A group of physiotherapy clinics wants a massage robot: a six-axis arm that presses and strokes a warming radio-frequency (RF) head over a patient's back, on a hand-pushed cart with an overhead camera and a touch monitor. Its therapists are short of hands for long back treatments. One person wheels the machine between rooms, parks it beside the couch and starts it.

The group owns the machines and pays for their repair, so its own technician must be able to work on one in the clinic. The machine runs eight hours a day indoors, among gel, oil and disinfectant. Therapist and patient each need a way to stop it, and nobody may stay pinned under the head when power fails.

The maker builds machines in small series. It can pay for injection moulds only for hand-sized pieces. Its tumbler takes nothing over 300 mm, and it has no edge-brushing machine.

| Need | Target or limit |
|---|---|
| Volume | 200 a year |
| Payload at the tool face | 5 kg |
| Pressing force on the body | 80 N |
| Reach, pedestal front to head centre, on skin 700 mm above the floor | at least 600 mm |
| Mains | 230 V, at most 1,200 W, IEC 60320 C14 inlet |
| Doorways to pass | 800 mm wide, 2,000 mm high |
| Length on the floor | at most 1,150 mm |
| Mass | at most 125 kg |
| Force to lift the head off by hand, power off | at most 30 N |
| Replacing one joint's electronics, arm on the cart | at most 60 min |
| Tool face | ISO 9409-1-50-4-M6 |
| Monitor mount | VESA 75 |
| Making cost | about €28,000 |

# The design

**What couch and doorway ask**

1. **Load cases.** The payload at full stretch asks 5 × 9.81 × 0.914 = 45 N m of the shoulder. With the arm's own weight I estimate 116 N m. Pressing pushes the other way: 80 N × 0.79 m = 63 N m.

2. **Link lengths.** The links are 418, 398 and 98 mm. With the upper arm 16° above level and the forearm 44° below, the head stands 402 + 286 + 98 = 786 mm ahead of the shoulder, on skin at 700 mm. The shoulder lies 95 mm behind the pedestal's front, which leaves 690 mm.

3. **A seat at 45°.** An upright first axis carries no weight, but puts the shoulder straight above its seat. A level axis brings it 96 mm forward, but then the base bears the full 116 N m. At 45° the shoulder gains 68 mm and the base bears 0.71 × 116 = 82 N m.

**Keeping the cart on the floor**

4. **Feet outside the wheels.** As a bound, put the whole arm (19 kg) and its payload at full stretch, and the other 106 kg of the 125 kg limit over the middle of the cart's plate. About the front wheels, 224 N m tips against 293 N m. Feet 172 mm further forward change that to 184 against 472 N m. Two steel outriggers carry the front and rear feet, so the plate needn't grow.

5. **Frame.** A 101.6 mm square steel column, 4.76 mm thick, carries the arm seat. At 150 N m it tilts 0.2 mrad. Under the 9.53 mm base plate runs a 101.6 × 38.1 mm box keel. Its second moment, about 206,000 mm⁴, is six times the plate's own.

**Six drives in two sizes**

6. **Hollow strain-wave gears.** A multi-stage planetary gear has backlash, which the patient would feel when the force reverses. A strain-wave gear with a frameless motor also leaves its centre open for cables. Two sizes keep the technician's stock small.

| Axis | Needs | Rated |
|---|---|---|
| Base | 82 N m | 118 N m |
| Shoulder | 116 N m, tool hanging down | 118 N m |
| Elbow | 51 N m, links counted at their far ends | 118 N m |
| Wrist 1 | 9.5 N m, estimated | 14 N m |
| Wrist 2 | 5 kg, 50 mm beyond the tool face: 6.8 N m | 14 N m |
| Wrist 3 | 5 kg, 50 mm off axis: 2.5 N m | 14 N m |

   The large motor gives 1.3 N m × 121 × 0.75 = 118 N m. At 180°/s that is 370 W from a 500 W motor. In the wrist the gear sets the rated torque, not the motor. Crossed rollers in each gear carry the tilting load; their rating must be confirmed with the supplier.

7. **Links.** Eight radial screws and a clocking pin hold each socket. At the 150 N m peak, each M4 on the 106 mm spigot takes 150 / 0.053 / 8 = 354 N. Bending the 83 mm neck asks 4 × 150 / 0.083 / 8 = 904 N, or 103 N/mm², where class 8.8 bears about 370 in shear. Housings and elbow are A356 sand castings, each round one core. Milling these hollow tees from billet wastes most of the block, and 200 sets a year don't pay for die-casting tools. Walls are 4 mm in the large joints and 3.5 mm in the wrist. Such thin walls can't feed the cap-screw bosses, so chills beside these make them set early.

**Current inside, RF outside**

8. **Two routes.** The power loom (7.5 mm) and bus lead (2 mm) pass the large joints' 15 mm bore. But beside the wrist's 4.2 mm loom the 6 mm RF lead would need 10.2 mm, and the bore there is only 8 mm. So RF runs in an outside hose, which slides in one clamp and is anchored in the next. The price is travel: the controller limits the base to ±40° and wrist 2 to ±30° from the parked pose.

9. **A battery for peaks.** All axes at full speed and rated torque draw 41 A at 48 V, or 1,970 W, which the mains limit forbids. A 1,000 W supply with a 120 Wh battery covers peaks of up to 2 s. The battery also lets the arm lift off and park when mains fails.

10. **Stopping.** Emergency stop and patient switch cut RF at once. The head lifts, and after 0.5 s two contactors open. Two buttons free the elbow's and the wrist's brakes from the battery. Base and shoulder stay braked, because they hold the arm up.

11. **Head.** Nine stainless electrodes sit in an insulating acetal face, with O-rings against gel. A hand-turned nut holds the head, so therapists change it without tools.

**Covers, spills and the camera**

12. **Covers.** The pedestal shell is far beyond a hand-sized mould, so shell and plinth are vacuum-formed ABS. Only joint caps, wrist hood and the light ring with its disc are injection-moulded. The shell's slot is open to its top edge, and it comes off with the arm in place.

13. **Electrics low down.** The 8.6 kg transformer and its neighbours stand on the base plate. A deck roofs them and overhangs the rear by 4 mm, so that spills drip clear. A gasketed hatch, 495 × 340 mm inside, opens with twelve screws.

14. **Mast.** A 34.9 mm tube beside the pedestal carries a 615 mm boom. The boom folds back for shipping.

**Making**

- Frame: laser-cut plate and sawn steel sections, welded and powder-coated.
- Cabinet: laser-cut aluminium sheet; vent panels turret-punched.
- Exposed edges: broken 0.4 mm. Small pieces are tumbled; a chamfer mill on the router does the long ones.
- Arm tubes, flanges, motor sleeves and hubs: turned aluminium, with running seats cut in one chucking.
- Rotor shafts: C45 steel, journals ground together.
- Hose clamps and camera bracket: printed PETG.
- Bought: gears, motors, brakes, encoders, force sensor, casters, feet, supplies, RF generator, camera, monitor and its arm.

**Assembly and service**

1. Weld and coat the frame; fit outriggers, casters and feet.
2. Screw down and earth the electrics; fit bay wall, plinth, deck and pedestal sides.
3. Fit arm foot, rear covers, hatch, doors and top.
4. Build each drive on the bench and store its zero.
5. Join the links, threading the harness; close the caps.
6. Screw the arm to its foot with the levelling feet down; slide in the shell.
7. Fit sensor, head, hose, mast, camera and monitor; calibrate and test every stop.

For service, four screws free a joint's cap and three its board. The loom's plug doesn't pass the board's hole, so its contacts must first be unlatched.

**Check**

| Target | Verdict |
|---|---|
| 200 a year | Not shown: it needs no large injection moulds or die-casting tools, but the hours each machine takes must be worked out |
| 5 kg | Missed on estimated link masses: the shoulder has 2 % in hand with the tool hanging down, but a load 50 mm beyond the face, turned outward, adds 5 × 9.81 × 0.072 = 3.5 N m: 119.5 of 118 N m. The arm must lose at least 0.4 kg at the elbow, and then be tested |
| 80 N | Met on torque: wrist 1 needs 80 × 0.098 = 7.8 of 14 N m; control to be tested |
| Reach 600 mm | Met: 690 mm, with the shoulder at its safe limit |
| 230 V, 1,200 W, C14 | Voltage and inlet met; draw not shown: the supply's 1,000 W output leaves 200 W for its own and the transformer's losses, to be worked out from their data sheets and tested |
| Doorway | Met: 640 mm with brake pedals swung out, 1,967 mm at the boom's tip |
| Length 1,150 mm | Met: 1,029 mm over the foot pads |
| Mass 125 kg | Missed: I estimate 141 kg, about 60 kg of it in the frame that keeps the cart upright. Before release, base plate, outriggers and column must get thinner until 16 kg and the weight of the elbow's new spring are out, and the machine must be weighed; the tipping sum already assumes 125 kg, but stiffness and the casters' threads have to be worked out again |
| 30 N by hand | Missed at the elbow: without the payload's 24 N m its links still ask 27 N m, or 27 / 0.496 = 54 N at the head, so a patient could stay pinned. Before release, a balancing spring must carry the elbow's excess and its gear's friction, with its weight close to the shoulder: at the elbow, each 0.5 kg would add 2 N m to the shoulder, which has none in hand with the tool turned outward. That lift is to be tested, and so is my estimate of 25 N, which can hold only with the wrist alone freed |
| Electronics in 60 min | To be tested |
| ISO tool face, VESA 75 | Met: four M6 on a 50 mm circle, 63 mm spigot, 6 mm pin; four M4 holes 75 mm apart |
| €28,000 | Not costed; castings, stock tube, formed covers and two drive sizes serve it, but it must be priced before release |
| Eight hours a day among gel, oil and disinfectant | Open: disinfectant can craze the acrylic doors and ABS covers, which need another plastic if they fail a wipe test; the drives' heat and the harness's life must be worked out |

Known weak spots:

- No mechanical stop backs the arm's safe limits; past them the controller drops the contactors. At 180°/s the base covers the 15° to the hose's outlet in 0.08 s, so the brakes' overrun must be worked out and the speed near the limits set to suit.
- Part of the boom's edge is out of the chamfer mill's reach and needs deburring by hand.
- Gear sizes must be checked on the supplier's drawings before metal is cut.
- The model still has the base plate, outriggers and column at their full thickness and the 0.4 kg too much at the elbow, and lacks the elbow's balancing spring.
- Tipping must be tested with the arm and its payload at full stretch and the cart on its wheels, as nothing keeps the arm from starting with the feet up.

design.py (build123d, millimetres) builds the pieces and their assembly, and ends with product, the parts list, where each made piece names the folder of its shop programs. Its other words: bodies: what moves as one, the first standing still; joins: how the copies of a body hold; joints: a tree, each at 0 in the pose drawn; stops: copies that meet at the end of a range; couples: gears, screws, belts and cables; cables: drawn only; order: each copy with the way it comes from, and how far; show: about six seconds of the product at work; yearly: how many are made in a year; spec: the ratings, loads, sizes and flows of such a product; drives: what moves each axis; tools: tool points with their payload; tolerances: datums, sizes and fits that matter, by piece. Part 1 of 5:

FILE: design.py
"""Massage robot: a six-axis arm with an RF head, on a cart with camera boom and monitor."""
import functools
import math
from collections import namedtuple
from types import SimpleNamespace

from build123d import *


# ---- Arm: axes, links and pose (angles rise from the cart's front, -x)
SHOULDER = Vector(-335, 0, 1050)
SEAT_ANGLE, UPPER_ARM_ANGLE, FOREARM_ANGLE = 45, 66, 6
SEAT_TO_SHOULDER, SHOULDER_OFFSET, UPPER_ARM, ELBOW_OFFSET, FOREARM, WRIST_OFFSET, FLANGE_OFFSET = 96, 138, 418, 114, 398, 98, 89
JOINT_GAP, BAND_T, PILOT_PLAY, WIDE_PILOT_PLAY, GLUE_PLAY = 0.5, 1, 0.04, 0.08, 0.04
BAND_WALL, SEAL_GRIP, BEARING_FLOAT = 1.5, 0.5, 0.02  # the silicone bands are stretched onto their seats
SEAM_ANGLE, CAP_DRAFT, WELL_D, WELL_FLOOR = 12, 1, 6.2, 2.5
RIB_PITCH, RIB_GROOVE, RIB_DEPTH, CAP_LAND, CAP_STEP = 6, 2.6, 0.6, (40, 82), 0.3
CAP_SCREW_ANGLES, PLATE_SCREW_ANGLES, SPACER_ANGLES = (45, 135, 225, 315), (0, 120, 240), (60, 180, 300)
RING_SCREWS, CLOCK_PIN, CLOCK_BACK, CLOCK_SLOT = 8, (4, 8), 3.5, (4.03, 6)  # a radial pin in each spigot, and its slot under the band
BEARING_PLATE_T, PLATE_SPIGOT, WAVE_SPRING_H, BRAKE_H = 7, 3, 1, 14
DIAPHRAGM_T, DIAPHRAGM_ROOM, BOSS_WALL, BOSS_LIP, SPLINE_CLOCK = 0.4, 0.8, 3, 2, 11.25  # the front bearing sits in a boss inside the flexspline
STATOR_BOND, STATOR_NOTCH, STATOR_SCREW = 0.15, 1.5, 8  # the bond takes up the hot sleeve's growth, and a screw in the stator's notch the torque
ENCODER_RING_H, ENCODER_GAP, CHIP_H, HUB_H, HUB_SCREW, TAIL_BEARING_W = 1.5, 0.8, 1, 5, 4, 4
MOTOR_LEAD_ANGLE, BRAKE_LEAD_ANGLE, ENCODER_LEAD_ANGLE, LEAD_NOTCH_R = 160, 200, -11, 3.5
LOWER_SPACER, UPPER_SPACER, BOARD_T, SHAFT_FLAT, LEAD_ROOM = 25, 10, 1.6, 0.6, 3
CABLE_BEND, BUS_D, SIGNAL_D = 3.3, 2, 2  # bend radius in diameters, and diameters

# A socket takes an output flange or a tube, and radial screws under a band hold it: outside, bore, depth, band, screw and its set-back.
Socket = namedtuple("Socket", "d bore depth band screw back")
LARGE_SOCKET, TUBE_SOCKET, SMALL_SOCKET = Socket(116, 106, 16, 10.5, 4, 5.6), Socket(94, 83, 16, 10.5, 4, 5.6), Socket(76, 68, 15.5, 8.5, 3, 4.6)
NECK_LENGTH, NECK_ROOT_D, NECK_TAPER = 98, 112, (56, 83)
ELBOW_BRANCH, ELBOW_DOME, ELBOW_DOME_R, ELBOW_WALL = 92, 46, 44, 4

# A loom is a bundle of loose thin-wall cores: its diameter, a core's, the cores and radius of each layer, and its plug's pitch
Loom = namedtuple("Loom", "d core layers pitch")
ARM_LOOM = Loom(7.5, 1.7, ((4, 1.2), (10, 2.9)), 3)  # 14 x 0.75 mm2, Micro-Fit 3.0
WRIST_LOOM = Loom(4.2, 1.25, ((1, 0), (7, 1.45)), 2)  # 8 x 0.34 mm2, JST PHD


def joint_size(**sizes):
    """The sizes of one kind of joint. z runs along its axis from the branch toward the cap, x along the branch."""
    j = SimpleNamespace(**sizes)
    j.mouth = j.nose - JOINT_GAP - j.collar  # where the next link's socket ends
    j.branch = j.offset + j.mouth
    j.flange_face = j.mouth - j.socket.depth
    j.gear_face = j.gear_ring_face - j.spline[2]
    j.gear_flange_face = j.gear_ring_face + j.gear_ring
    j.gear_back = j.gear_flange_face + j.gear_flange
    j.gear_spigot = j.gear_flange - DIAPHRAGM_T - DIAPHRAGM_ROOM
    j.web_face = j.gear_face - j.web
    j.ledge = j.gear_back + j.sleeve_flange
    j.boss_end = j.front_bearing - WAVE_SPRING_H - BOSS_LIP
    j.stator_z = j.front_bearing + j.bearing[2] + 2
    j.sleeve_end = j.stator_z + j.stator[2] + LEAD_ROOM + PLATE_SPIGOT
    j.brake_z = j.sleeve_end + BEARING_PLATE_T
    j.rear_bearing = j.brake_z - j.bearing[2]
    j.motor_hub_z = j.brake_z + BRAKE_H + 0.5
    j.shaft_end = j.motor_hub_z + HUB_H
    j.tail_bearing_z = j.shaft_end + 0.5
    j.reader_z = j.brake_z + LOWER_SPACER
    j.motor_ring_z = j.reader_z - CHIP_H - ENCODER_GAP - ENCODER_RING_H
    j.output_ring_z = j.reader_z + BOARD_T + CHIP_H + ENCODER_GAP
    j.tube_end = j.output_ring_z + ENCODER_RING_H + HUB_H
    j.ring_bore = j.tail_bearing[1] + 4
    j.hub_d = j.ring_bore + 5
    j.board_z = j.reader_z + BOARD_T + UPPER_SPACER
    j.arch = j.plug_h + CABLE_BEND * j.loom.core + j.loom.d / 2 - j.loom.core / 2  # the leads bend above the tallest mated plug
    j.hub_face = j.gear_face + j.v_ring[2]
    j.shaft_z = j.hub_face + 0.5
    j.shaft_d = j.bearing[0] - 1
    j.spacer_r = (j.sleeve_d + j.stator[0]) / 4
    return j


# The gears are hollow units of size 25 and 14: circular spline, crossed roller ring and flange make 34 and 23.5 mm.
LARGE = joint_size(
    d=120, wall=4, nose=-61, collar=3.5, offset=SHOULDER_OFFSET, socket=LARGE_SOCKET, blend=3,
    seam=51, top=85, cap_wall=2.5, cap_edge=7, cap_screw_r=50, boss_d=10, cap_rib=1.5,
    screw=4, radial_thread=9.5, web=7, gear_d=110, gear_ring_face=-56, gear_ring=18.7, gear_flange=3.3, gear_circle=102, gear_holes=12,
    spline=(85, 64, 12), spline_circle=77, spline_holes=16, race_d=90, cam_length=14, front_bearing=-36,
    ratio=120, rated=118, peak=150,  # 1.3 and 1.65 N m x 121 x 0.75; the gear bears 140 N m on average, and 217 at a repeated peak
    sleeve_d=90, sleeve_flange=3.5, ledge_d=93, ledge_t=6.5, bearing=(25, 37, 7), inner_ring_d=28.8, stator=(76, 43, 27), rotor=(42, 30, 21), tail_bearing=(17, 23, TAIL_BEARING_W),
    shaft_bore=20.5, tube=(19.05, 15, 18), tube_grip=0.04, v_ring=(20, 4, 6, 7.5), brake_d=70, brake_circle=60, ring_d=40, board_d=104, board_bore=14, grip=10, loom=ARM_LOOM, motor_d=3.5,
    plug_h=17.6, plug_turns=dict(branch_power=90),
    plugs=dict(tube_power=(7.5, 27.5), branch_power=(27.5, 16), wrist_power=(11, -31), release=(37.5, -19), tube_bus=(0, -30), branch_bus=(26, -20), motor=(-26, 14), brake=(-32, -20), encoder=(32, -4)))
SMALL = joint_size(
    d=80, wall=3.5, nose=-42, collar=2, offset=WRIST_OFFSET, socket=SMALL_SOCKET, blend=3,
    seam=35, top=65, cap_wall=2, cap_edge=5, cap_screw_r=33, boss_d=7.5, cap_rib=6,
    screw=3, radial_thread=6, web=6, gear_d=70, gear_ring_face=-38.5, gear_ring=14.1, gear_flange=2.4, gear_circle=64, gear_holes=8,
    spline=(50, 36.4, 7), spline_circle=44, spline_holes=8, race_d=55, cam_length=9, front_bearing=-27.5,
    ratio=100, rated=14, peak=28,  # 0.25 and 0.4 N m x 101 x 0.7; the gear bears 14 N m on average, and 36 at a repeated peak
    sleeve_d=57, sleeve_flange=2.5, ledge_d=58, ledge_t=6, bearing=(17, 26, 5), inner_ring_d=19.9, stator=(44, 28, 15), rotor=(27, 20, 11), tail_bearing=(10, 15, TAIL_BEARING_W),
    shaft_bore=12.5, tube=(11.112, 8, 10.2), tube_grip=0.025, v_ring=(10, 3, 4.5, 5.5), brake_d=42, brake_circle=35, ring_d=27, board_d=68, board_bore=9, grip=6.5, loom=WRIST_LOOM, motor_d=2.6,
    plug_h=8.8, plug_turns={}, plugs=dict(tube_power=(0, 24), branch_power=(13, 13), tube_bus=(0, -26), branch_bus=(13, -13), motor=(-15, 9), brake=(-9, -22), encoder=(17, -1)))

# ---- Tool: ISO 9409-1-50-4-M6 flange, force sensor, coupling and head
ISO_CIRCLE, ISO_SPIGOT, ISO_RECESS, ISO_PIN, ISO_SPIGOT_H = 50, 63, 31.5, 6, 6
TOOL_D, TOOL_STEP_Z = 75, -70
SENSOR_T, SENSOR_CIRCLE, SENSOR_BORE = 14, 64, 20
COUPLING_D, COUPLING_T, COUPLING_THREAD, COUPLING_PITCH, HEAD_PILOT, KEY_PIN_R = 79, 7, 82, 1.5, 40, 26
NUT_D, NUT_H, NUT_LIP, NUT_GRIPS, NUT_GRIP_D, NUT_GRIP_DEPTH = 96, 22, 4, 6, 30, 3.5
HEAD_NECK_D, HEAD_NECK, HEAD_THREAD_H, HEAD_D, HEAD_RIM, HEAD_ROOM_D, HEAD_SCREW_R = 72, 31, 9, 110, 14, 60, 45
FACE_D, FACE_TIP_D, FACE_H, FACE_PILOT, FACE_PILOT_H, FACE_FLOOR, FACE_ROOM_D = 106, 86, 22, 100, 5, 6, 76
ELECTRODES, ELECTRODE_R, ELECTRODE_D, ELECTRODE_H, ELECTRODE_STEM, HEAD_BOARD_D = 8, 29, 13, 11, 8, 72
PROBE_R, PROBE_ANGLES, PROBE_THREAD, PROBE_PORT_D = 19, (112.5, 247.5), 6, 7  # two thermistors touch the skin between the electrodes
HEAD_SOCKET_Z, HEAD_SOCKET_D, HEAD_SOCKET_SPOT, HEAD_SOCKET_NUT, HEAD_PLUG = -21, 12, (18, 1.2), (14, 2.5), (15, 0)
CORD, GLAND, FACE_SEAL, STEM_SEAL, STEM_GROOVE = 1.5, 1.2, 78, 5.5, (2, 4)  # O-rings, squeezed by a fifth, keep gel out of the head
STEM_HOLE = ELECTRODE_STEM + 0.2

# ---- Cart
PLATE_T, PLATE_TOP, COVER_LIFT = 9.53, 150, 0.3  # the formed covers hang on their screws, clear of the plate
PLATE_Z = PLATE_TOP - PLATE_T
OUTRIGGER_Z = PLATE_Z - PLATE_T
NOSE_X, NOSE_R, NOSE_ANGLE, TAIL_X, CART_HALF, CART_CORNER = -430, 450, 20, 400, 240, 70
PLINTH_H, PLINTH_DRAFT, PLINTH_EDGE, PLINTH_T, PLINTH_SCREW_X, PLINTH_SCREW_H = 56, 3, 7, 2.9, (-224, 324), 28
FRONT_FOOT, REAR_FOOT, EAR_R = (-469, 224, 38), (480, 207, 16), 38  # x, y and the pad's height over the floor
FOOT_D, FOOT_H, FOOT_THREAD, FOOT_BOSS_D, FOOT_BOSS_H = 80, 140, 12, 20.637, 25
FRONT_CASTER, REAR_CASTER, CASTER_HOLES, CASTER_PLATE_T = (-297, 197), (320, 197), (80, 60), 3
WHEEL_D, WHEEL_W, HUB_D, CASTER_TRAIL, CASTER_SWIVEL = 102, 32, 72, 42, -96
COLUMN_X, COLUMN_W, COLUMN_WALL, COLUMN_R = -283, 101.6, 4.76, 8
KEEL_X, KEEL, KEEL_WALL, KEEL_R = (-340, 325), (101.6, 38.1), 3.18, 6  # a box under the base plate takes the column's moment to both axles
COLUMN_BACK = COLUMN_X + COLUMN_W / 2
SEAT_T, SEAT_LOW, ARM_FOOT_D, ARM_FOOT_T, ARM_FOOT_CIRCLE, ARM_CABLE_D = 12.7, 115, 150, 10, 132, 25  # with their split grommets out, the holes pass the loom's plug
REAR_X, REAR_HALF, COVER_T, POST, POST_WALL, POST_Y = 315, 112, 1.52, (57.15, 25.4), 4, 95
POST_X = REAR_X + COVER_T + POST[0] / 2
REAR_BACK = 2 * POST_X - REAR_X
DECK_TOP, DECK_T, TOP_Z, TOP_T = 366, 4.76, 950, 6.35
DECK_Z = DECK_TOP - DECK_T
HATCH_X, HATCH_HALF, HATCH_LAP, HATCH_T = (-205, 290), 170, 12, 2.28  # the way to the electrics, in the cabinet's floor
GASKET_T, HATCH_Z = 2, DECK_TOP + 1.3  # foam, squeezed by a third, keeps spills out of the electrics
DRIP, POST_PLAY, BAY_SEAL = 4, 1, (6, 0.8)  # top and deck overhang at the rear, so that spills drip clear of the bay
BAY_H = DECK_Z - PLATE_TOP
BAY_FRONT, BAY_REAR, BAY_HALF, BAY_CORNER, BAY_T, BAY_MOUTH = -282, 378, 214, 50, 2.66, 60
BAY_POST, BAY_POST_X, BAY_SCREW_H, LUG, LUG_TOP = 19.05, (-219, 315), (46, 186), 15.875, 10
BAY_POST_Y = BAY_HALF - BAY_T - BAY_POST / 2
VENT_X, VENT_H, VENT_D, VENT_PITCH, VENTS = 48, 108, 88, 100, 5
MESH_T, MESH_HOLE, MESH_PITCH, MESH_ROW, MESH_ROWS, MESH_COLUMNS, MESH_H, FRONT_MESH_COLUMNS, FRONT_MESH_Y = 1.21, 4.5, 8, 7, 21, 62, 126, 8, 129
TAPER_X, TAPER_HALF, TAPER_ANGLE = -385, 126, 16  # the pedestal's black sides close in toward the rear
HOOD_X, HOOD_Z, HOOD_SHOULDER, HOOD_T = -186, 857, 1018, 2.66
DOOR_T, DOOR_FRONT, DOOR_REAR, DOOR_HALF, DOOR_INNER, DOOR_CORNER, DOOR_GAP = 5, -222, 312, 207, 116, 40, 4.5
DOOR_PIVOT_X, DOOR_CATCH_X, DOOR_WASHER_T, DOOR_GROWTH = 287, -168, 0.8, 0.9  # the washers set the room that the pane needs when it is warm
DOOR_Y = DOOR_HALF - DOOR_T / 2
ANGLE, ANGLE_T = 38.1, 4.76
HANDLE_D, HANDLE_R, HANDLE_Z, HANDLE_OUT, HANDLE_DROP = 15.875, 32, 900, 66, 100
STOP_D, STOP_HOLE, STOP_DEPTH, STOP_COLLAR, STOP_TRAVEL, STOP_Z = 22, 22.4, 13, 8, 4, 742  # the emergency stop, in an IEC 60947-5-1 D22 hole in the rear cover
RELEASE_X, RELEASE_Z, RELEASE_TRAVEL = (-290, -250), 885, 3  # the brake release buttons, in D22 holes in the pedestal's far side
POWER_Y = -64  # the power button, in a D22 hole beside the emergency stop
SIDE_SCREW_X, SIDE_SCREW_PITCH, SIDE_SCREW_Z, SIDE_TIE_T = -340, 80, 400, 6.35
HAND_SWITCH, HAND_SWITCH_Z, HAND_CLIP_T, HAND_LEAD_AT = (28, 100), 760, 2.5, (-256, 470)  # the patient's stop switch hangs there in a clip
# White shell, level sections: height, x of the ridge, radius of the crown, radius of the corners
SHELL_ROWS = [(140, -430, 450, 8), (180, -430, 450, 8), (230, -430, 450, 8), (290, -430, 450, 9), (360, -429.5, 445, 12), (430, -428.7, 430, 16), (500, -427.6, 410, 20), (570, -426.3, 395, 24),
              (640, -425, 385, 27), (700, -424, 385, 29), (750, -423, 400, 30), (795, -422, 440, 30), (835, -419.5, 510, 28), (870, -410, 620, 25), (900, -388, 760, 21), (925, -359, 900, 18),
              (950, -328, 1000, 16), (977, -300, 1050, 15), (1005, -272, 1050, 14), (1035, -242, 1050, 14), (1060, -217, 1050, 14), (1070, -207, 1050, 14)]
SHELL_RIM = [(-387, PLATE_TOP + COVER_LIFT), (-330, 895, 90), (-206, 1038), (-230, 1062)]  # its rear edge, seen from the side
SHELL_T, SHELL_DRAFT, SHELL_LAP, SHELL_TOP = 3, 4, 3, -76
SHELL_BEAD, SHELL_BEAD_RAMP, SHELL_BEAD_H = 7, 4, 1  # a raised border follows the rim
SHELL_HEEL = 16  # cut off behind the plinth, so that the shell slides down past the base plate
SHELL_SCREW, SHELL_LOW_SCREW, COLLAR_SCREW, LEAD_HOLE = (52, 66), (112, 222), (20, 65), (-16, -78)
RING_Z, RING_D, RING_DISC_D, RING_BACK = 782, 108, 98, -405

# ---- Mast, boom and monitor
MAST, MAST_D, MAST_WALL, MAST_Z, MAST_CLAMP_Z = (-344, 150), 34.925, 3.18, 590, (620, 830)
MAST_CLAMP_W, MAST_CLAMP_H, MAST_LEAD_Z, MAST_PAD, MAST_PAD_X, MAST_BOLT_PITCH = 45, 24, 540, (64, 25.4, 9.525), -278, 38
HINGE_Z, HINGE, HINGE_SOCKET, HINGE_PIVOT, HINGE_FLOOR, HINGE_EAR = 1657, (46, 40, 153), 60, (15, 109.5), 78, 5
HINGE_BORE = 35.5  # takes the tube at its mill's upper limit; the set screws press it to the front wall
BOOM_SWIVEL, BOOM_ANGLE, BOOM_LENGTH, BOOM_TAIL, BOOM, BOOM_WALL, BOOM_FOLD = 15, 17.5, 603, 12, (25.4, 34.925), 1.6, 198
WASHER_T, BOOM_BUSH, GROMMET_D = 1, (10, 6.1), 14
CAMERA, CAMERA_DROP, CAMERA_HOLES = (25, 90, 25), 48, 45
MONITOR_FOOT, MONITOR_YAW, MONITOR_AT, MONITOR, VESA = (310, 0), -45, (-6, -182, 334), (370, 226), 75
HOSE_D, CLAMP_W, CLAMP_T, UPPER_CLAMP_AT, FORE_CLAMP_AT = 21, 16, 4, 257, 272
CUFF_THREAD, CUFF_STUD, CUFF_D, CUFF_H, CUFF_FLOOR, CUFF_ROOM = 16, 12, 27, 32, 18, 30  # an M16 x 1.5 conduit fitting at each end of the hose
HOSE_BRACKET_AT, TONGUE_W, TAB_AT, TAB_ANGLE, TAB_T = 334, 34, (15, 75, 71), 45, 7  # the upper one is held under wrist 1, behind the tool
UPPER_TUBE, FORE_TUBE = (86, 73.025), (74, 60.325)

# ---- Electrics in the bay: middle x, y, length, width, height
RF_UNIT, ARM_SUPPLY, TRANSFORMER = (-60, -108, 230, 150, 90), (-85, 72, 218, 64, 105), (178, -108, 156, 156, 88)
BATTERY = (-85, 147, 200, 70, 55)
FLOOR_UNITS = (RF_UNIT, ARM_SUPPLY, TRANSFORMER, BATTERY)
CONTROLLER, COMPUTER = (-60, -105, 230, 130, 60), (170, -105, 160, 130, 55)
SHELF_X, SHELF_Y, SHELF_H, SHELF_T = (-200, 268), (-165, -45), 105, 2.66
RAIL_X, RAIL_Y, RAIL_LENGTH, RAIL_H = 172, 105, 266, 7.5
RAIL_UNITS = {"Arm breaker": ((66,), 18, 80, 70), "Contactor": ((98, 144), 45, 80, 85), "Safety relay": ((178,), 22.5, 99, 110), "Logic supply": ((210,), 40, 125, 113),
              "RF breaker": ((240,), 18, 80, 70), "Terminal block": ((268,), 36, 60, 45)}  # x of each, width, depth, height
FAN, FAN_T, FAN_HOLES, INLET, INLET_H = 92, 25, 82.5, (48, 28), 120
EARTH_X, EARTH_Y = 280, {"inlet": 0, "arm": 22, "wall": 44, "deck": -22, "hatch": 66}  # each earth lead has a screw of its own in the base plate

PITCH = {3: 0.5, 4: 0.7, 5: 0.8, 6: 1, 8: 1.25, 12: 1.75, 16: 1.5}
CLEARANCE = {3: 3.4, 4: 4.5, 5: 5.5, 6: 6.6, 8: 9}
CLINCH = {3: (6.3, 1.5, 4.2), 4: (7.9, 2, 5.4)}  # self-clinching nuts: across, high, and the sheet's hole
SUNK = 0.2  # countersunk heads lie this far under the face
EDGE_BREAK = 0.4  # on the cut edges and perforations that a hand meets, before they are coated
LOW = (Align.CENTER, Align.CENTER, Align.MIN)
HIGH = (Align.CENTER, Align.CENTER, Align.MAX)
X, Y, Z = Vector(1, 0, 0), Vector(0, 1, 0), Vector(0, 0, 1)
SIDES = (-1, 1)


def sin(a):
    return math.sin(math.radians(a))


def cos(a):
    return math.cos(math.radians(a))


def tan(a):
    return math.tan(math.radians(a))


def rising(a):
    return Vector(-cos(a), 0, sin(a))


def facing(origin, z_dir, x_dir=None):
    """A place whose z axis points along z_dir."""
    return Location(Plane(origin=origin, x_dir=x_dir, z_dir=z_dir))


# ---- Places of the joints: the housing's side, and the output's side
ELBOW = SHOULDER + rising(UPPER_ARM_ANGLE) * UPPER_ARM
WRIST = ELBOW + rising(FOREARM_ANGLE) * FOREARM - Y * (SHOULDER_OFFSET - ELBOW_OFFSET)
AXES = [(SHOULDER, rising(SEAT_ANGLE), -Y, -Y),
        (SHOULDER - Y * SHOULDER_OFFSET, -Y, rising(UPPER_ARM_ANGLE), rising(SEAT_ANGLE)),
        (ELBOW - Y * SHOULDER_OFFSET, -Y, -rising(UPPER_ARM_ANGLE), rising(FOREARM_ANGLE)),
        (WRIST, Y, -rising(FOREARM_ANGLE), X),
        (WRIST - Y * WRIST_OFFSET, X, Y, Z),
        (WRIST - (X + Y) * WRIST_OFFSET, Z, X, X)]
JOINT = [facing(at, axis, branch) for at, axis, branch, _ in AXES]
OUTPUT = [facing(at, axis, clock) for at, axis, _, clock in AXES]
SEAT = JOINT[0] * Pos(0, 0, -SEAT_TO_SHOULDER)
ELBOW_PLACE = OUTPUT[2] * Pos(0, 0, -ELBOW_OFFSET)
ELBOW_MOUTH = ELBOW_OFFSET + LARGE.mouth
FOOT_MOUTH = SEAT_TO_SHOULDER + LARGE.mouth
FLANGE = OUTPUT[5] * Pos(0, 0, -FLANGE_OFFSET)
COUPLING = FLANGE * Pos(0, 0, -SENSOR_T)
HEAD = COUPLING * Pos(0, 0, -COUPLING_T)
FACE = HEAD * Pos(0, 0, -HEAD_NECK - HEAD_RIM)
HINGE_PLACE = Pos(*MAST, HINGE_Z) * Rot(0, 0, BOOM_SWIVEL) * Pos((HINGE_BORE - MAST_D) / 2, 0, 0)
BOOM_PIVOT = Pos(HINGE_PIVOT[0], 0, HINGE_PIVOT[1]) * Rot(0, BOOM_ANGLE, 0)
BOOM_PLACE = HINGE_PLACE * BOOM_PIVOT
BOOM_TIP = BOOM_PLACE * Pos(-BOOM_LENGTH, 0, 0)
MONITOR_BASE = Pos(*MONITOR_FOOT, TOP_Z + TOP_T) * Rot(0, 0, MONITOR_YAW)
VESA_FACE = facing(MONITOR_AT, -Y, X)
FLIP = Rot(180, 0, 0)


# ---- Outlines and holes
def segments(points, closed=True):
    """Lines and arcs (start, end, centre) through corners (x, y) or (x, y, size): a positive size rounds the corner, a negative one chamfers it."""
    flat, ends = [Vector(*p[:2]) for p in points], []
    for k, (here, point) in enumerate(zip(flat, points)):
        size = point[2] if len(point) > 2 else 0
        if not size:
            ends.append((here, here, None))
            continue
        back, on = (flat[k - 1] - here).normalized(), (flat[(k + 1) % len(flat)] - here).normalized()
        half = back.get_angle(on) / 2
        cut = size / tan(half) if size > 0 else -size
        ends.append((here + back * cut, here + on * cut, here + (back + on).normalized() * (size / sin(half)) if size > 0 else None))
    run = [s for corner, following in zip(ends, ends[1:] + ends[:1]) for s in (corner, (corner[1], following[0], None))]
    return [s for s in (run if closed else run[:-1]) if (s[1] - s[0]).length > 1e-6]


def outline(points, plane=Plane.XY):
    """The sketch inside those corners."""
    with BuildSketch(plane) as sketch:
        with BuildLine():
            for a, b, centre in segments(points):
                if centre is None:
                    Line(a, b)
                else:
                    ThreePointArc(a, centre + ((a + b) / 2 - centre).normalized() * (a - centre).length, b)
        make_face()
    return sketch.sketch


def section(points):
    """Half a round piece, (radius, z), to revolve about z."""
    return outline(points, Plane.XZ)


def ring(outside, bore, z0, z1, edge=0):
    return [(bore / 2, z0), (outside / 2, z0, edge), (outside / 2, z1, edge), (bore / 2, z1)]


def both_sides(points):
    """Corners on the +y side, followed by their mirror images."""
    return [*points, *[(p[0], -p[1], *p[2:]) for p in reversed(points) if p[1]]]


def strip_outline(path, t):
    """The corners of the section of bent sheet whose middle follows the path."""
    flat, sides = [Vector(*p[:2]) for p in path], {1: [], -1: []}
    ways = [(b - a).normalized() for a, b in zip(flat, flat[1:])]
    for point, here, before, after in zip(path, flat, ways[:1] + ways, ways + ways[-1:]):
        mitre = Z.cross(before + after) / (1 + before.dot(after))
        for side in SIDES:
            at = here + mitre * (side * t / 2)
            sides[side].append((at.X, at.Y, point[2] - side * math.copysign(t / 2, before.cross(after).Z) if len(point) > 2 else 0))
    return sides[-1] + sides[1][::-1]


def strip(path, t, plane=Plane.XY):
    return outline(strip_outline(path, t), plane)


# A hole starts at its place and runs along the place's -z, as a screw's shank does.
Bore = namedtuple("Bore", "place d depth kind tap thread sink", defaults=("through", 0, 0, 0))


def plain(places, d, depth, kind="through"):
    return [Bore(p, d, depth, kind) for p in places]


def clearance(places, m, depth, countersunk=False):
    return [Bore(p, CLEARANCE[m], depth, sink=2.24 * m + 2 * SUNK if countersunk else 0) for p in places]


def tapped(places, m, length, blind=False):
    return [Bore(p, round(m - PITCH[m] + 0.01, 1), length + 3 * PITCH[m] * blind, "blind" if blind else "through", m, length) for p in places]


def drill(bores):
    """Cuts the holes from the part that is being built."""
    for size in dict.fromkeys(b[1:] for b in bores):
        d, depth, kind, tap, thread, sink = size
        mouth = (tap or d) / 2
        shape = [(0, 1.5), (sink / 2 + 1.5, 1.5), (mouth, mouth - sink / 2)] if sink else [(0, 1), (mouth, 1)]
        if "blind" in kind:
            shape += [(mouth, -thread), (d / 2, -thread)] * bool(tap) + [(d / 2, -depth), (0, -depth - d / 2 / tan(59))]
        else:
            end = -depth - (kind != "flat") / 2
            shape += [(mouth, end), (0, end)]
        cutter = Solid.revolve(section(shape).face(), 360, Axis.Z)
        with Locations(*[b.place for b in bores if b[1:] == size]):
            add(cutter, mode=Mode.SUBTRACT)


def circle(r, z, angles):
    """Places on a bolt circle; a count spaces them evenly."""
    angles = [360 * k / angles for k in range(angles)] if isinstance(angles, int) else angles
    return [Pos(r * cos(a), r * sin(a), z) for a in angles]


def grid(x, y, z=0):
    return [Pos(i * x / 2, k * y / 2, z) for i in SIDES for k in SIDES]


def lifted(places, dz):
    return [p * Pos(0, 0, dz) for p in places]


def flipped(places):
    return [p * FLIP for p in places]


def within(frames, places):
    return [frame * p for frame in frames for p in places]


def spigot_for(bore):
    """Bores over 100 are milled, not bored, and take more play."""
    return bore - (WIDE_PILOT_PLAY if bore > 100 else PILOT_PLAY)


def branch_mouth(x):
    return Pos(x, 0, 0) * Rot(0, 90, 0)


def radial(d, z):
    """Places of a ring of radial screws."""
    return [Rot(0, 0, 360 * (k + 0.5) / RING_SCREWS) * Pos(0, 0, z) * branch_mouth(d / 2) for k in range(RING_SCREWS)]


def socket_screws(s, mouth):
    return within([mouth], radial(s.d - 2 * BAND_T, -s.back))


def socket_holes(s, mouth):
    return clearance(socket_screws(s, mouth), s.screw, (s.d - s.bore) / 2 - BAND_T, countersunk=True)


def clock_pin(s, z):
    """On a spigot's face, toward +x."""
    return Pos(0, 0, z) * branch_mouth(s.bore / 2)


def clock_pin_holes(s, heights, bore):
    return plain([clock_pin(s, z) for z in heights], CLOCK_PIN[0] - 0.02, (s.bore - bore) / 2, "reamed")


def clock_slot(s, mouth):
    """Cuts the slot, toward the mouth's +x, that lets the spigot in one way only."""
    with Locations(mouth * Pos(s.bore / 2, 0, 0)):
        Box(s.d - s.bore, *CLOCK_SLOT, align=HIGH, mode=Mode.SUBTRACT)


def socket_cut(s):
    """What is machined from a cast socket: its bore, and the seat of its band."""
    with BuildPart() as cut:
        revolve(section([(0, 1), (s.bore / 2 + 0.5, 1), (s.bore / 2 + 0.5, 0), (s.bore / 2, -0.5), (s.bore / 2, -s.depth - 2), (0, -s.depth - 2)]), Axis.Z)
        revolve(section(ring(s.d + 22, s.d - 2 * BAND_T, -s.band, 1)), Axis.Z)
    return cut.part


# ---- Arm: housings, caps and links
Housing = namedtuple("Housing", "j socket length neck")
BASE_HOUSING = Housing(LARGE, LARGE_SOCKET, LARGE.branch, False)
ARM_HOUSING = Housing(LARGE, TUBE_SOCKET, NECK_LENGTH, True)
WRIST_HOUSING = Housing(SMALL, SMALL_SOCKET, SMALL.branch, False)


def seam_plane(j, lift=0):
    """The slanted face between housing and cap, highest over the branch."""
    return Plane(Pos(0, 0, j.seam) * Rot(0, -SEAM_ANGLE, 0)).offset(lift)


def cap_screws(j):
    return [p * Pos(0, 0, p.position.X * tan(SEAM_ANGLE)) for p in circle(j.cap_screw_r, j.seam, CAP_SCREW_ANGLES)]


def branch_section(h, inset, end):
    r = h.socket.d / 2 - inset
    root = NECK_ROOT_D / 2 - inset
    flank = [(0, root), (NECK_TAPER[0], root, 24), (NECK_TAPER[1] - inset, r, 12)] if h.neck else [(0, r)]
    return outline([(0, 0), *flank, (end, r), (end, 0)])


def crotch(part):
    """The edges where a branch meets its barrel."""
    return part.edges().filter_by(GeomType.BSPLINE)


def housing_skin(h, stock=0):
    j = h.j
    with BuildPart() as skin:
        Cylinder(j.d / 2, 2 * j.top, rotation=(0, 0, 180))
        revolve(branch_section(h, 0, h.length + stock), Axis.X)
        fillet(crotch(skin), j.blend * (2 if h.neck else 1))
        split(bisect_by=seam_plane(j, stock), keep=Keep.BOTTOM)
        split(bisect_by=Plane.XY.offset(j.nose - stock))
    return skin.part


def housing_room(h, stock=0, reach=1):
    """The hollow of a housing, which runs on by reach past its three mouths. With stock, it is the sand core."""
    j, s = h.j, h.socket
    inside, under = j.d / 2 - j.wall, j.ledge + j.ledge_t
    with BuildPart() as room:
        revolve(section([(0, j.nose - reach), (j.gear_d / 2 - stock, j.nose - reach), (j.gear_d / 2 - stock, under), (inside, under),
                         (inside, j.seam + j.d / 2 * tan(SEAM_ANGLE) + reach), (0, j.seam + j.d / 2 * tan(SEAM_ANGLE) + reach)]), Axis.Z)
        revolve(branch_section(h, j.wall, h.length - s.depth), Axis.X)
        with Locations(branch_mouth(0)):
            Cylinder(s.bore / 2 - stock, h.length + reach, align=LOW)
        # The ledge that carries the drive bridges the branch
        revolve(section(ring(2 * inside + 0.4, j.ledge_d - 2 * stock, j.ledge, under)), Axis.Z, mode=Mode.SUBTRACT)
        if stock:
            revolve(section(ring(j.gear_d - 0.4, j.ledge_d - 2 * stock, j.ledge - stock, j.ledge)), Axis.Z, mode=Mode.SUBTRACT)
        for angle, place in zip(CAP_SCREW_ANGLES, cap_screws(j)):
            with BuildSketch(Plane(place * Pos(0, 0, -13) * Rot(0, 0, angle))):
                SlotCenterPoint((j.boss_d / 2, 0), (0, 0), j.boss_d)
            extrude(amount=15 + stock, mode=Mode.SUBTRACT)
    return room.part


def vent_place():
    """The plug in the neck of the upper arm's housings."""
    lean = math.degrees(math.atan2((NECK_ROOT_D - TUBE_SOCKET.d) / 2, NECK_TAPER[1] - NECK_TAPER[0]))
    return Pos(sum(NECK_TAPER) / 2, 0, (NECK_ROOT_D + TUBE_SOCKET.d) / 4) * Rot(0, lean, 0)


def gear_screws(j, z):
    return flipped(circle(j.gear_circle / 2, z, [360 * (k + 0.5) / j.gear_holes for k in range(j.gear_holes)]))


def housing_holes(h):
    j = h.j
    return dict(ledge=tapped(gear_screws(j, j.ledge), j.screw, j.ledge_t), cap=tapped(cap_screws(j), 3, 8, blind=True),
                branch=socket_holes(h.socket, branch_mouth(h.length)) + tapped([vent_place()] * h.neck, 6, 6))


def housing_mouth(h):
    """Its x points toward the cap."""
    return branch_mouth(h.length) * Rot(0, 0, 180)


def housing(h):
    j = h.j
    with BuildPart() as part:
        add(housing_skin(h))
        add(housing_room(h), mode=Mode.SUBTRACT)
        with Locations(branch_mouth(h.length)):
            add(socket_cut(h.socket), mode=Mode.SUBTRACT)
        clock_slot(h.socket, housing_mouth(h))
        with Locations((0, 0, j.nose)):
            Cone(j.gear_d / 2 + 0.5, j.gear_d / 2 - 0.5, 1, align=LOW, mode=Mode.SUBTRACT)
        drill(sum(housing_holes(h).values(), []))
    return part.part


def make_base_housing():
    return housing(BASE_HOUSING)


def make_arm_housing():
    return housing(ARM_HOUSING)


def make_wrist_housing():
    return housing(WRIST_HOUSING)


def elbow_body(inset, top, end):
    with BuildPart() as body:
        revolve(section([(0, inset - ELBOW_DOME), (inset - LARGE_SOCKET.d / 2, inset - ELBOW_DOME, ELBOW_DOME_R - inset), (inset - LARGE_SOCKET.d / 2, top), (0, top)]), Axis.Z)
        with Locations(branch_mouth(0)):
            Cylinder(SMALL_SOCKET.d / 2 - min(inset, SMALL.wall), end, align=LOW)
        if not inset:
            fillet(crotch(body), 8)
    return body.part


def elbow_room(stock=0, reach=1):
    with BuildPart() as room:
        add(elbow_body(ELBOW_WALL, ELBOW_MOUTH - LARGE_SOCKET.depth + 3, ELBOW_BRANCH - SMALL_SOCKET.depth))
        Cylinder(LARGE_SOCKET.bore / 2 - stock, ELBOW_MOUTH + reach, align=LOW)
        with Locations(branch_mouth(0)):
            Cylinder(SMALL_SOCKET.bore / 2 - stock, ELBOW_BRANCH + reach, align=LOW)
    return room.part


def elbow_holes():
    return socket_holes(LARGE_SOCKET, Pos(0, 0, ELBOW_MOUTH)) + socket_holes(SMALL_SOCKET, branch_mouth(ELBOW_BRANCH))


def make_elbow():
    with BuildPart() as part:
        add(elbow_body(0, ELBOW_MOUTH, ELBOW_BRANCH))
        add(elbow_room(), mode=Mode.SUBTRACT)
        for socket, mouth in ((LARGE_SOCKET, Pos(0, 0, ELBOW_MOUTH)), (SMALL_SOCKET, branch_mouth(ELBOW_BRANCH))):
            with Locations(mouth):
                add(socket_cut(socket), mode=Mode.SUBTRACT)
            clock_slot(socket, mouth)
        drill(elbow_holes())
    return part.part


def cap_body(j, top, edge, inset=0):
    low = j.seam - j.d / 2 * tan(SEAM_ANGLE) - 2
    r = j.d / 2 - inset
    with BuildPart() as body:
        revolve(section([(0, low), (r, low), (r - (top - inset - low) * tan(CAP_DRAFT), top - inset, edge - inset), (0, top - inset)]), Axis.Z)
    return body.part


def cap_room(j, top, edge):
    """The hollow under a cap, round the four screw wells and their ribs."""
    with BuildPart() as room:
        add(cap_body(j, top, edge, j.cap_wall))
        for angle, place in zip(CAP_SCREW_ANGLES, lifted(cap_screws(j), -3)):
            high = top - place.position.Z
            with Locations(place * Rot(0, 0, angle)):
                Cone(WELL_D / 2 + 1.5, WELL_D / 2 + 1.5 + high * tan(CAP_DRAFT), high, align=LOW, mode=Mode.SUBTRACT)
            with BuildSketch(Plane(place * Rot(0, 0, angle))):
                Rectangle(12, j.cap_rib, align=(Align.MIN, Align.CENTER))
            extrude(amount=high, taper=-0.6, mode=Mode.SUBTRACT)
    return room.part


def cap_terrace(j, k):
    """The slanted grooves in a small cap's flank are steps, which leave the mould"""
    r = j.d / 2 - k * CAP_STEP - (j.d / 2 * tan(SEAM_ANGLE) + 2) * tan(CAP_DRAFT)
    with BuildPart() as cut:
        revolve(section([(r, j.seam), (j.d, j.seam), (j.d, j.top), (r - (j.top - j.seam) * tan(CAP_DRAFT), j.top)]), Axis.Z)
        split(bisect_by=seam_plane(j, k * RIB_PITCH))
        split(bisect_by=Plane((-j.d / 8, 0, j.seam), z_dir=(2, 0, 1)))
    return cut.part


def cap_skin(j, top, edge):
    """A cap before it is hollowed: wells, screw holes and, on the large one, the ribbed face round a plain land."""
    with BuildPart() as skin:
        add(cap_body(j, top, edge))
        if j is LARGE:
            with BuildSketch(Plane.XY.offset(top)):
                with GridLocations(RIB_PITCH, 1, 17, 1):
                    Rectangle(RIB_GROOVE, j.d)
                Circle(j.d / 2 - edge - 1.5, mode=Mode.INTERSECT)
                Rectangle(*CAP_LAND, mode=Mode.SUBTRACT)
                with Locations(*circle(j.cap_screw_r, 0, CAP_SCREW_ANGLES)):
                    Circle(WELL_D / 2 + 2.6, mode=Mode.SUBTRACT)
            extrude(amount=-RIB_DEPTH, mode=Mode.SUBTRACT)
        elif top == j.top:
            for k in (1, 2):
                add(cap_terrace(j, k), mode=Mode.SUBTRACT)
        with Locations(*lifted(cap_screws(j), WELL_FLOOR)):
            Cone(WELL_D / 2, WELL_D / 2 + top * tan(CAP_DRAFT), top, align=LOW, mode=Mode.SUBTRACT)
            Cylinder(CLEARANCE[3] / 2 + 0.1, 10, mode=Mode.SUBTRACT)
        split(bisect_by=seam_plane(j))
    return skin.part


def cap(j):
    with BuildPart() as part:
        add(cap_skin(j, j.top, j.cap_edge))
        add(cap_room(j, j.top, j.cap_edge), mode=Mode.SUBTRACT)
    return part.part


def make_large_cap():
    return cap(LARGE)


def make_small_cap():
    return cap(SMALL)


WRIST_HOOD_TOP, WRIST_HOOD_EDGE, TOOL_SOCKET_D = 94, 8, 14
TOOL_SOCKET, SOCKET_LUG_W, SOCKET_LUG_T = Pos(-8, -56, 49.5), 27, 2.5  # under the hood, in the frame of the fifth joint
LUG_BASE = Plane(TOOL_SOCKET * Pos(0, 7.5, -20))
LUG_FILLET = SMALL.cap_wall / 2  # at the lug's root and in its hollow
GUIDE_T, GUIDE_EYE, BUMPER_STEM = 3, (9, 5), 5
LEAD_GUIDE = Rot(0, 0, 180) * Pos(SMALL.d / 2 - 0.25, 0, 39) * Rot(0, 90 - CAP_DRAFT, 0) * Rot(0, 0, 90)
LUG_BUMPER = Location(LUG_BASE) * Pos(0, -21, 0) * Rot(90 - CAP_DRAFT, 0, 0) * Pos(0, 10, 0)


def lug_root(skin):
    """The edges where the lug meets the barrel."""
    return [e for e in skin.edges() if abs(math.hypot((e @ 0.5).X, (e @ 0.5).Y) - SMALL.d / 2) < 1 and (e @ 0.5 - TOOL_SOCKET.position).length < 1.5 * SOCKET_LUG_W
            and seam_plane(SMALL).to_local_coords(e @ 0.5).Z > 1]


def wrist_hood_skin():
    with BuildPart() as skin:
        add(cap_skin(SMALL, WRIST_HOOD_TOP, WRIST_HOOD_EDGE))
        with BuildSketch(LUG_BASE):
            RectangleRounded(SOCKET_LUG_W, 42, 4)
        extrude(amount=20 + SOCKET_LUG_T, taper=CAP_DRAFT)
        split(bisect_by=seam_plane(SMALL))
        fillet(lug_root(skin), LUG_FILLET)
        with Locations(TOOL_SOCKET):
            Cylinder(TOOL_SOCKET_D / 2 + 0.1, SOCKET_LUG_T, align=LOW, mode=Mode.SUBTRACT)
    return skin.part


def wrist_hood_room():
    with BuildPart() as room:
        with BuildSketch(LUG_BASE):
            RectangleRounded(SOCKET_LUG_W - 2 * SMALL.cap_wall, 42 - 2 * SMALL.cap_wall, 2)
        extrude(amount=20, taper=CAP_DRAFT)
        with Locations((0, 0, LUG_BASE.origin.Z)):
            Cone(SMALL.d / 2 - 0.1, SMALL.d / 2 + 0.3, 21, align=LOW, mode=Mode.SUBTRACT)
        fillet(room.edges().group_by(Axis.Z)[-1] + room.edges().filter_by(GeomType.HYPERBOLA), LUG_FILLET)
        add(cap_room(SMALL, WRIST_HOOD_TOP, WRIST_HOOD_EDGE))
    return room.part


def wrist_hood_holes():
    return clearance([LEAD_GUIDE], 3, SMALL.cap_wall) + plain([LUG_BUMPER], BUMPER_STEM, SMALL.cap_wall)


def make_wrist_hood():
    """The fifth joint's long silver cap, with the hollow lug that holds the head's connector."""
    with BuildPart() as part:
        add(wrist_hood_skin())
        add(wrist_hood_room(), mode=Mode.SUBTRACT)
        drill(wrist_hood_holes())
    return part.part


def make_lead_guide():
    """A P-clip, through which the head's lead slides as the wrist turns."""
    with BuildPart() as part:
        with BuildSketch(Plane.XZ):
            with Locations(GUIDE_EYE):
                Circle(GUIDE_EYE[1])
            with Locations((GUIDE_EYE[0], 0)):
                Rectangle(GUIDE_EYE[0] + 4, GUIDE_T, align=(Align.MAX, Align.MIN))
            with Locations(GUIDE_EYE):
                Circle(3.5, mode=Mode.SUBTRACT)
        extrude(amount=5, both=True)
        drill(clearance([Pos(0, 0, GUIDE_T)], 3, GUIDE_T))
    return part.part


def make_lug_bumper():
    r, wall = BUMPER_STEM / 2, SMALL.cap_wall
    with BuildPart() as part:
        revolve(section([(0, 7), (8, 7, 3), (9, 0), (r + 0.2, 0), (r + 0.2, -wall), (r + 0.8, -wall), (r - 0.5, -wall - 1.2), (0, -wall - 1.2)]), Axis.Z)
    return part.part


UPPER_TUBE_LENGTH = UPPER_ARM - 2 * NECK_LENGTH
FORE_TUBE_LENGTH = FOREARM - ELBOW_BRANCH - SMALL.branch
LINK_WALL, LINK_SHOULDER, LINK_REACH = 3.5, 6, 116


def link_profile(tube, s, length):
    outside, bore, spigot = tube[0] / 2, tube[1] / 2, spigot_for(s.bore) / 2
    return [(bore, -s.depth), (spigot, -s.depth, -0.8), (spigot, 0), (outside, 0), (outside, length), (spigot, length), (spigot, length + s.depth, -0.8), (bore, length + s.depth)]


def link_holes(tube, s, length):
    return tapped(radial(s.bore, -s.back) + radial(s.bore, length + s.back), s.screw, (s.bore - tube[1]) / 2) + clock_pin_holes(s, (-CLOCK_BACK, length + CLOCK_BACK), tube[1])


def link_reliefs(tube, s, length):
    """Diameter, from and to: behind each spigot the bore opens out, as far as a boring bar reaches"""
    d, end = tube[0] - 2 * LINK_WALL, LINK_REACH - s.depth
    return [(d, length - end, length - LINK_SHOULDER), (d, LINK_SHOULDER, end)]


def link_tube(*sizes):
    with BuildPart() as part:
        revolve(section(link_profile(*sizes)), Axis.Z)
        for d, z0, z1 in link_reliefs(*sizes):
            revolve(section(ring(d, 0, z0, z1)), Axis.Z, mode=Mode.SUBTRACT)
        drill(link_holes(*sizes))
    return part.part


def make_upper_arm_tube():
    return link_tube(UPPER_TUBE, TUBE_SOCKET, UPPER_TUBE_LENGTH)


def make_forearm_tube():
    return link_tube(FORE_TUBE, SMALL_SOCKET, FORE_TUBE_LENGTH)


def make_ring(outside, bore, height, edge=0):
    with BuildPart() as part:
        revolve(section(ring(outside, bore, 0, height, edge)), Axis.Z)
    return part.part


def band(s, width):
    return make_ring(s.d, s.d - 2 * BAND_WALL, width)


def make_joint_band():
    return band(LARGE_SOCKET, LARGE_SOCKET.band)


def make_gap_band():
    return band(LARGE_SOCKET, LARGE.collar)


def make_neck_band():
    return band(TUBE_SOCKET, TUBE_SOCKET.band)


def make_forearm_band():
    return band(SMALL_SOCKET, SMALL_SOCKET.band)


def make_wrist_band():
    return band(SMALL_SOCKET, SMALL_SOCKET.band + SMALL.collar)


FOOT_BOLTS = circle(ARM_FOOT_CIRCLE / 2, 0, (45, 135, 225, 315))
FOOT_DOWELS = circle(ARM_FOOT_CIRCLE / 2, 0, (0, 180))
SHELL_SCREWS = [Pos(side * SHELL_SCREW[0], -SHELL_SCREW[1], 0) for side in SIDES]
COLLAR_SCREWS = [Pos(side * COLLAR_SCREW[0], COLLAR_SCREW[1], 0) for side in SIDES]
FOOT_BOLT_SEAT, ARM_FOOT_FLOOR = 6, 7


def arm_foot_profile():
    s = LARGE_SOCKET
    return [(ARM_CABLE_D / 2, 0, -1), (ARM_FOOT_D / 2, 0, -0.5), (ARM_FOOT_D / 2, ARM_FOOT_T, -0.5), (s.d / 2, ARM_FOOT_T), (s.d / 2, FOOT_MOUTH - s.band), (s.d / 2 - BAND_T, FOOT_MOUTH - s.band),
            (s.d / 2 - BAND_T, FOOT_MOUTH), (s.bore / 2, FOOT_MOUTH, -0.5), (s.bore / 2, ARM_FOOT_FLOOR, 1), (ARM_CABLE_D / 2, ARM_FOOT_FLOOR, -1)]


def arm_foot_holes():
    return (clearance(lifted(FOOT_BOLTS, ARM_FOOT_T), 8, ARM_FOOT_T) + plain(lifted(FOOT_BOLTS, ARM_FOOT_T), 14, ARM_FOOT_T - FOOT_BOLT_SEAT, "flat")
            + plain(flipped(FOOT_DOWELS), 8.03, ARM_FOOT_T, "reamed") + tapped(flipped(COLLAR_SCREWS), 4, ARM_FOOT_T) + socket_holes(LARGE_SOCKET, Pos(0, 0, FOOT_MOUTH)))


def open_slot(x, y, width, end):
    """Corners of a slot that is round about x, y, and runs along y to its open end."""
    r = math.copysign(width / 2, end - y)
    return [(x - r, end), (x - r, y - r, width / 2), (x + r, y - r, width / 2), (x + r, end)]


def foot_scallop():
    """Room for the hose's cuff."""
    return open_slot(*LEAD_HOLE, CUFF_ROOM, -ARM_FOOT_D / 2 - 12)

def make_arm_foot():
    """Four M8 on 132 and two dowels, under the shell"""
    with BuildPart() as part:
        revolve(section(arm_foot_profile()), Axis.Z)
        clock_slot(LARGE_SOCKET, Pos(0, 0, FOOT_MOUTH))
        extrude(outline(foot_scallop()), ARM_FOOT_T, Z, mode=Mode.SUBTRACT)
        drill(arm_foot_holes())
    return part.part


# ---- Arm: the drive in each joint
def output_flange_profile(j):
    """The circular spline centres in a recess on one side of its web, and the screws' heads lie in a pocket on the other."""
    spigot, collar, pocket = spigot_for(j.socket.bore) / 2, j.socket.d / 2 - BAND_T, j.spline[0] / 2 + 0.5
    return [(j.tube[2] / 2, j.web_face, -0.5), (pocket, j.web_face, 0.5), (pocket, j.flange_face, -0.5), (spigot, j.flange_face, -0.8), (spigot, j.mouth), (collar, j.mouth), (collar, j.mouth + j.collar),
            (j.spline[0] / 2 + PILOT_PLAY / 2, j.mouth + j.collar, -0.5), (j.spline[0] / 2 + PILOT_PLAY / 2, j.gear_face), (j.tube[2] / 2, j.gear_face)]


def spline_screws(j, z):
    """They pass between the radial screws and the pin."""
    return flipped(within([Rot(0, 0, SPLINE_CLOCK)], circle(j.spline_circle / 2, z, j.spline_holes)))


def output_flange_holes(j):
    s = j.socket
    return (clearance(spline_screws(j, j.web_face), j.screw, j.web) + tapped(radial(s.bore, j.mouth - s.back), j.screw, j.radial_thread, blind=True)
            + plain([clock_pin(s, j.mouth - CLOCK_BACK)], CLOCK_PIN[0] - 0.02, CLOCK_PIN[1] - 1, "blind reamed"))


def output_flange(j):
    with BuildPart() as part:
        revolve(section(output_flange_profile(j)), Axis.Z)
        drill(output_flange_holes(j))
    return part.part


def motor_sleeve_profile(j):
    """Its spigot centres it in the gear itself; its flange clears the housing."""
    seat, stator, flange, spigot = (j.bearing[1] + BEARING_FLOAT) / 2, (j.stator[0] + STATOR_BOND) / 2, j.gear_d / 2 - 0.25, gear_spigot_d(j) / 2
    floor, lip, tip, boss = max(j.front_bearing + j.bearing[2], j.gear_back + 1), j.front_bearing - WAVE_SPRING_H, j.gear_back - j.gear_spigot, j.bearing[1] / 2 + BOSS_WALL
    return [(seat - 2, j.boss_end), (boss, j.boss_end, -0.5), (boss, tip), (spigot, tip, -0.3), (spigot, j.gear_back), (flange, j.gear_back), (flange, j.ledge, -0.5),
            (j.sleeve_d / 2, j.ledge), (j.sleeve_d / 2, j.sleeve_end, -0.5), (stator, j.sleeve_end, -0.5), (stator, j.stator_z), (stator - 2.5, j.stator_z), (stator - 2.5, floor),
            (seat, floor, -0.5), (seat, lip), (seat - 2, lip)]


def gear_spigot_d(j):
    return j.race_d - BEARING_FLOAT


def plate_spigot_d(j):
    return j.stator[0] + STATOR_BOND - PILOT_PLAY


def stator_screw(j, r):
    return facing((0, r, j.stator_z + j.stator[2] / 2), Y)


def motor_sleeve_holes(j):
    return (clearance(gear_screws(j, j.gear_back), j.screw, j.sleeve_flange) + tapped(circle(j.spacer_r, j.sleeve_end, PLATE_SCREW_ANGLES), 3, 6.5, blind=True)
            + tapped([stator_screw(j, j.sleeve_d / 2)], 3, (j.sleeve_d - j.stator[0]) / 2))


def motor_sleeve(j):
    with BuildPart() as part:
        revolve(section(motor_sleeve_profile(j)), Axis.Z)
        drill(motor_sleeve_holes(j))
    return part.part


def bearing_plate_profile(j):
    """The brake shuts the rear bearing in its seat, so that it takes the gear's thrust both ways."""
    seat, spigot, tip = (j.bearing[1] + BEARING_FLOAT) / 2, plate_spigot_d(j) / 2, j.sleeve_end - PLATE_SPIGOT
    return [(seat - 2, tip), (spigot, tip, -0.5), (spigot, j.sleeve_end), (j.sleeve_d / 2, j.sleeve_end), (j.sleeve_d / 2, j.brake_z, -0.3),
            (seat, j.brake_z, -0.5), (seat, j.rear_bearing), (seat - 2, j.rear_bearing)]


def motor_lead_slot(j):
    """Open to the rim: the motor's lead is laid in with its plug on, and passes the housing's ledge with the drive."""
    floor, out = (j.stator[0] + j.brake_d) / 4 - 2.5, j.sleeve_d / 2 + 5
    corners = [(out, LEAD_NOTCH_R), (floor, LEAD_NOTCH_R, 2.5), (floor, -LEAD_NOTCH_R, 2.5), (out, -LEAD_NOTCH_R)]
    return [(x * cos(MOTOR_LEAD_ANGLE) - y * sin(MOTOR_LEAD_ANGLE), x * sin(MOTOR_LEAD_ANGLE) + y * cos(MOTOR_LEAD_ANGLE), *r) for x, y, *r in corners]


def bearing_plate_holes(j):
    return (clearance(circle(j.spacer_r, j.brake_z, PLATE_SCREW_ANGLES), 3, BEARING_PLATE_T) + tapped(circle(j.spacer_r, j.brake_z, SPACER_ANGLES), 3, BEARING_PLATE_T)
            + tapped(circle(j.brake_circle / 2, j.brake_z, PLATE_SCREW_ANGLES), 3, BEARING_PLATE_T + PLATE_SPIGOT))


def bearing_plate(j):
    with BuildPart() as part:
        revolve(section(bearing_plate_profile(j)), Axis.Z)
        extrude(outline(motor_lead_slot(j), Plane.XY.offset(j.brake_z)), BEARING_PLATE_T + PLATE_SPIGOT, -Z, mode=Mode.SUBTRACT)
        drill(bearing_plate_holes(j))
    return part.part


def rotor_z(j):
    return j.stator_z + (j.stator[2] - j.rotor[2]) / 2


def rotor_shaft_profile(j):
    end, journal, shoulder, seat = (j.shaft_d - GLUE_PLAY) / 2, j.bearing[0] / 2 + 0.004, j.inner_ring_d / 2 - 0.2, (j.rotor[1] - GLUE_PLAY) / 2
    cam, front, rear, stub = j.shaft_z + j.cam_length, j.front_bearing + j.bearing[2], j.brake_z + 0.5, (j.tail_bearing[1] - BEARING_FLOAT / 2) / 2
    return [(j.shaft_bore / 2, j.shaft_z), (end, j.shaft_z, -0.3), (end, cam), (journal, cam, -0.3), (journal, front), (shoulder, front), (shoulder, front + 1.5),
            (seat + 1.5, front + 1.5), (seat + 1.5, rotor_z(j)), (seat, rotor_z(j)), (seat, j.rear_bearing - 5), (shoulder, j.rear_bearing - 3), (shoulder, j.rear_bearing),
            (journal, j.rear_bearing), (journal, rear), (end, rear + 1), (end, j.motor_hub_z), (stub, j.motor_hub_z), (stub, j.shaft_end, -0.3), (j.shaft_bore / 2, j.shaft_end)]


def shaft_flats(j):
    """From and to, of the flats that drive the wave generator, and the brake disc and encoder hub."""
    return [(j.shaft_z, j.shaft_z + j.cam_length - 2), (j.brake_z + 1.5, j.shaft_end)]


def rotor_shaft(j):
    with BuildPart() as part:
        revolve(section(rotor_shaft_profile(j)), Axis.Z)
        for z0, z1 in shaft_flats(j):
            with Locations((j.shaft_d / 2, 0, z0)):
                Box(2 * SHAFT_FLAT, j.shaft_d, z1 - z0, align=LOW, mode=Mode.SUBTRACT)
    return part.part


def cable_tube_profile(j):
    outside, bore, end = (d / 2 for d in j.tube)
    pressed, tail = end + j.tube_grip / 2, (j.tail_bearing[0] - BEARING_FLOAT / 2) / 2
    return [(bore, j.web_face, -0.3), (pressed, j.web_face, -0.4), (pressed, j.gear_face), (outside, j.gear_face), (outside, j.tail_bearing_z), (tail, j.tail_bearing_z),
            (tail, j.tube_end, -0.3), (bore, j.tube_end, -0.3)]


def cable_tube(j):
    with BuildPart() as part:
        revolve(section(cable_tube_profile(j)), Axis.Z)
    return part.part


def motor_hub_profile(j):
    """One bore takes the rotor shaft's end and the cable tube's tail bearing."""
    bore, seat, shoulder, top = (j.tail_bearing[1] + BEARING_FLOAT / 2) / 2, (j.ring_bore - GLUE_PLAY) / 2, j.motor_ring_z, j.motor_ring_z + ENCODER_RING_H
    return [(bore, j.motor_hub_z), (j.hub_d / 2, j.motor_hub_z, -0.3), (j.hub_d / 2, shoulder), (seat, shoulder), (seat, top, -0.3), (bore, top, -0.3)]


def output_hub_profile(j):
    """Its neck reaches through the reader, and holds the tail bearing against the cable tube's shoulder."""
    bore, seat, foot, shoulder = j.tail_bearing[0] / 2, (j.ring_bore - GLUE_PLAY) / 2, j.tail_bearing_z + TAIL_BEARING_W, j.output_ring_z + ENCODER_RING_H
    return [(bore, foot, -0.3), (bore + 1, foot), (bore + 1, j.output_ring_z), (seat, j.output_ring_z, -0.3), (seat, shoulder), (j.hub_d / 2, shoulder),
            (j.hub_d / 2, j.tube_end, -0.3), (bore, j.tube_end)]


def motor_hub_screw(j, r):
    return Pos(0, 0, j.shaft_end - 2) * branch_mouth(r)


def output_hub_screw(j, r):
    """A key reaches it over the low side of the housing's rim."""
    return Rot(0, 0, MOTOR_LEAD_ANGLE) * Pos(0, 0, j.tube_end - HUB_H / 2) * branch_mouth(r)


def motor_hub_holes(j):
    return tapped([motor_hub_screw(j, j.hub_d / 2)], 3, (j.hub_d - j.tail_bearing[1]) / 2)


def output_hub_holes(j):
    return tapped([output_hub_screw(j, j.hub_d / 2)], 3, (j.hub_d - j.tail_bearing[0]) / 2)


def encoder_hub(profile, holes):
    with BuildPart() as part:
        revolve(section(profile), Axis.Z)
        drill(holes)
    return part.part


def board_sketch(j):
    with BuildSketch() as sketch:
        Circle(j.board_d / 2)
        with Locations((j.sleeve_d / 2, 0)):
            Rectangle(j.d, j.d, align=(Align.MIN, Align.CENTER), mode=Mode.SUBTRACT)  # the leads come up here
        with Locations(*circle(j.cap_screw_r + 1, 0, CAP_SCREW_ANGLES)):
            Circle(7, mode=Mode.SUBTRACT)
        with Locations(*circle(j.board_d / 2, 0, (MOTOR_LEAD_ANGLE, BRAKE_LEAD_ANGLE))):
            Circle(LEAD_NOTCH_R, mode=Mode.SUBTRACT)
        Circle(j.board_bore / 2, mode=Mode.SUBTRACT)  # for the grommet that keeps the harness's twist off its plugs
    return sketch.sketch


def driver_board(j):
    with BuildPart() as part:
        extrude(board_sketch(j), BOARD_T)
        drill(plain(circle(j.spacer_r, BOARD_T, SPACER_ANGLES), 3.2, BOARD_T))
    return part.part


def make_large_output_flange():
    return output_flange(LARGE)


def make_small_output_flange():
    return output_flange(SMALL)


def make_large_motor_sleeve():
    return motor_sleeve(LARGE)


def make_small_motor_sleeve():
    return motor_sleeve(SMALL)


def make_large_bearing_plate():
    return bearing_plate(LARGE)


def make_small_bearing_plate():
    return bearing_plate(SMALL)


def make_large_rotor_shaft():
    return rotor_shaft(LARGE)


def make_small_rotor_shaft():
    return rotor_shaft(SMALL)


def make_large_cable_tube():
    return cable_tube(LARGE)


def make_small_cable_tube():
    return cable_tube(SMALL)


def make_large_motor_hub():
    return encoder_hub(motor_hub_profile(LARGE), motor_hub_holes(LARGE))


def make_small_motor_hub():
    return encoder_hub(motor_hub_profile(SMALL), motor_hub_holes(SMALL))


def make_large_output_hub():
    return encoder_hub(output_hub_profile(LARGE), output_hub_holes(LARGE))


def make_small_output_hub():
    return encoder_hub(output_hub_profile(SMALL), output_hub_holes(SMALL))


def make_large_driver_board():
    return driver_board(LARGE)


def make_small_driver_board():
    return driver_board(SMALL)


def spline_holes(j):
    return tapped(spline_screws(j, j.gear_face), j.screw, j.spline[2])
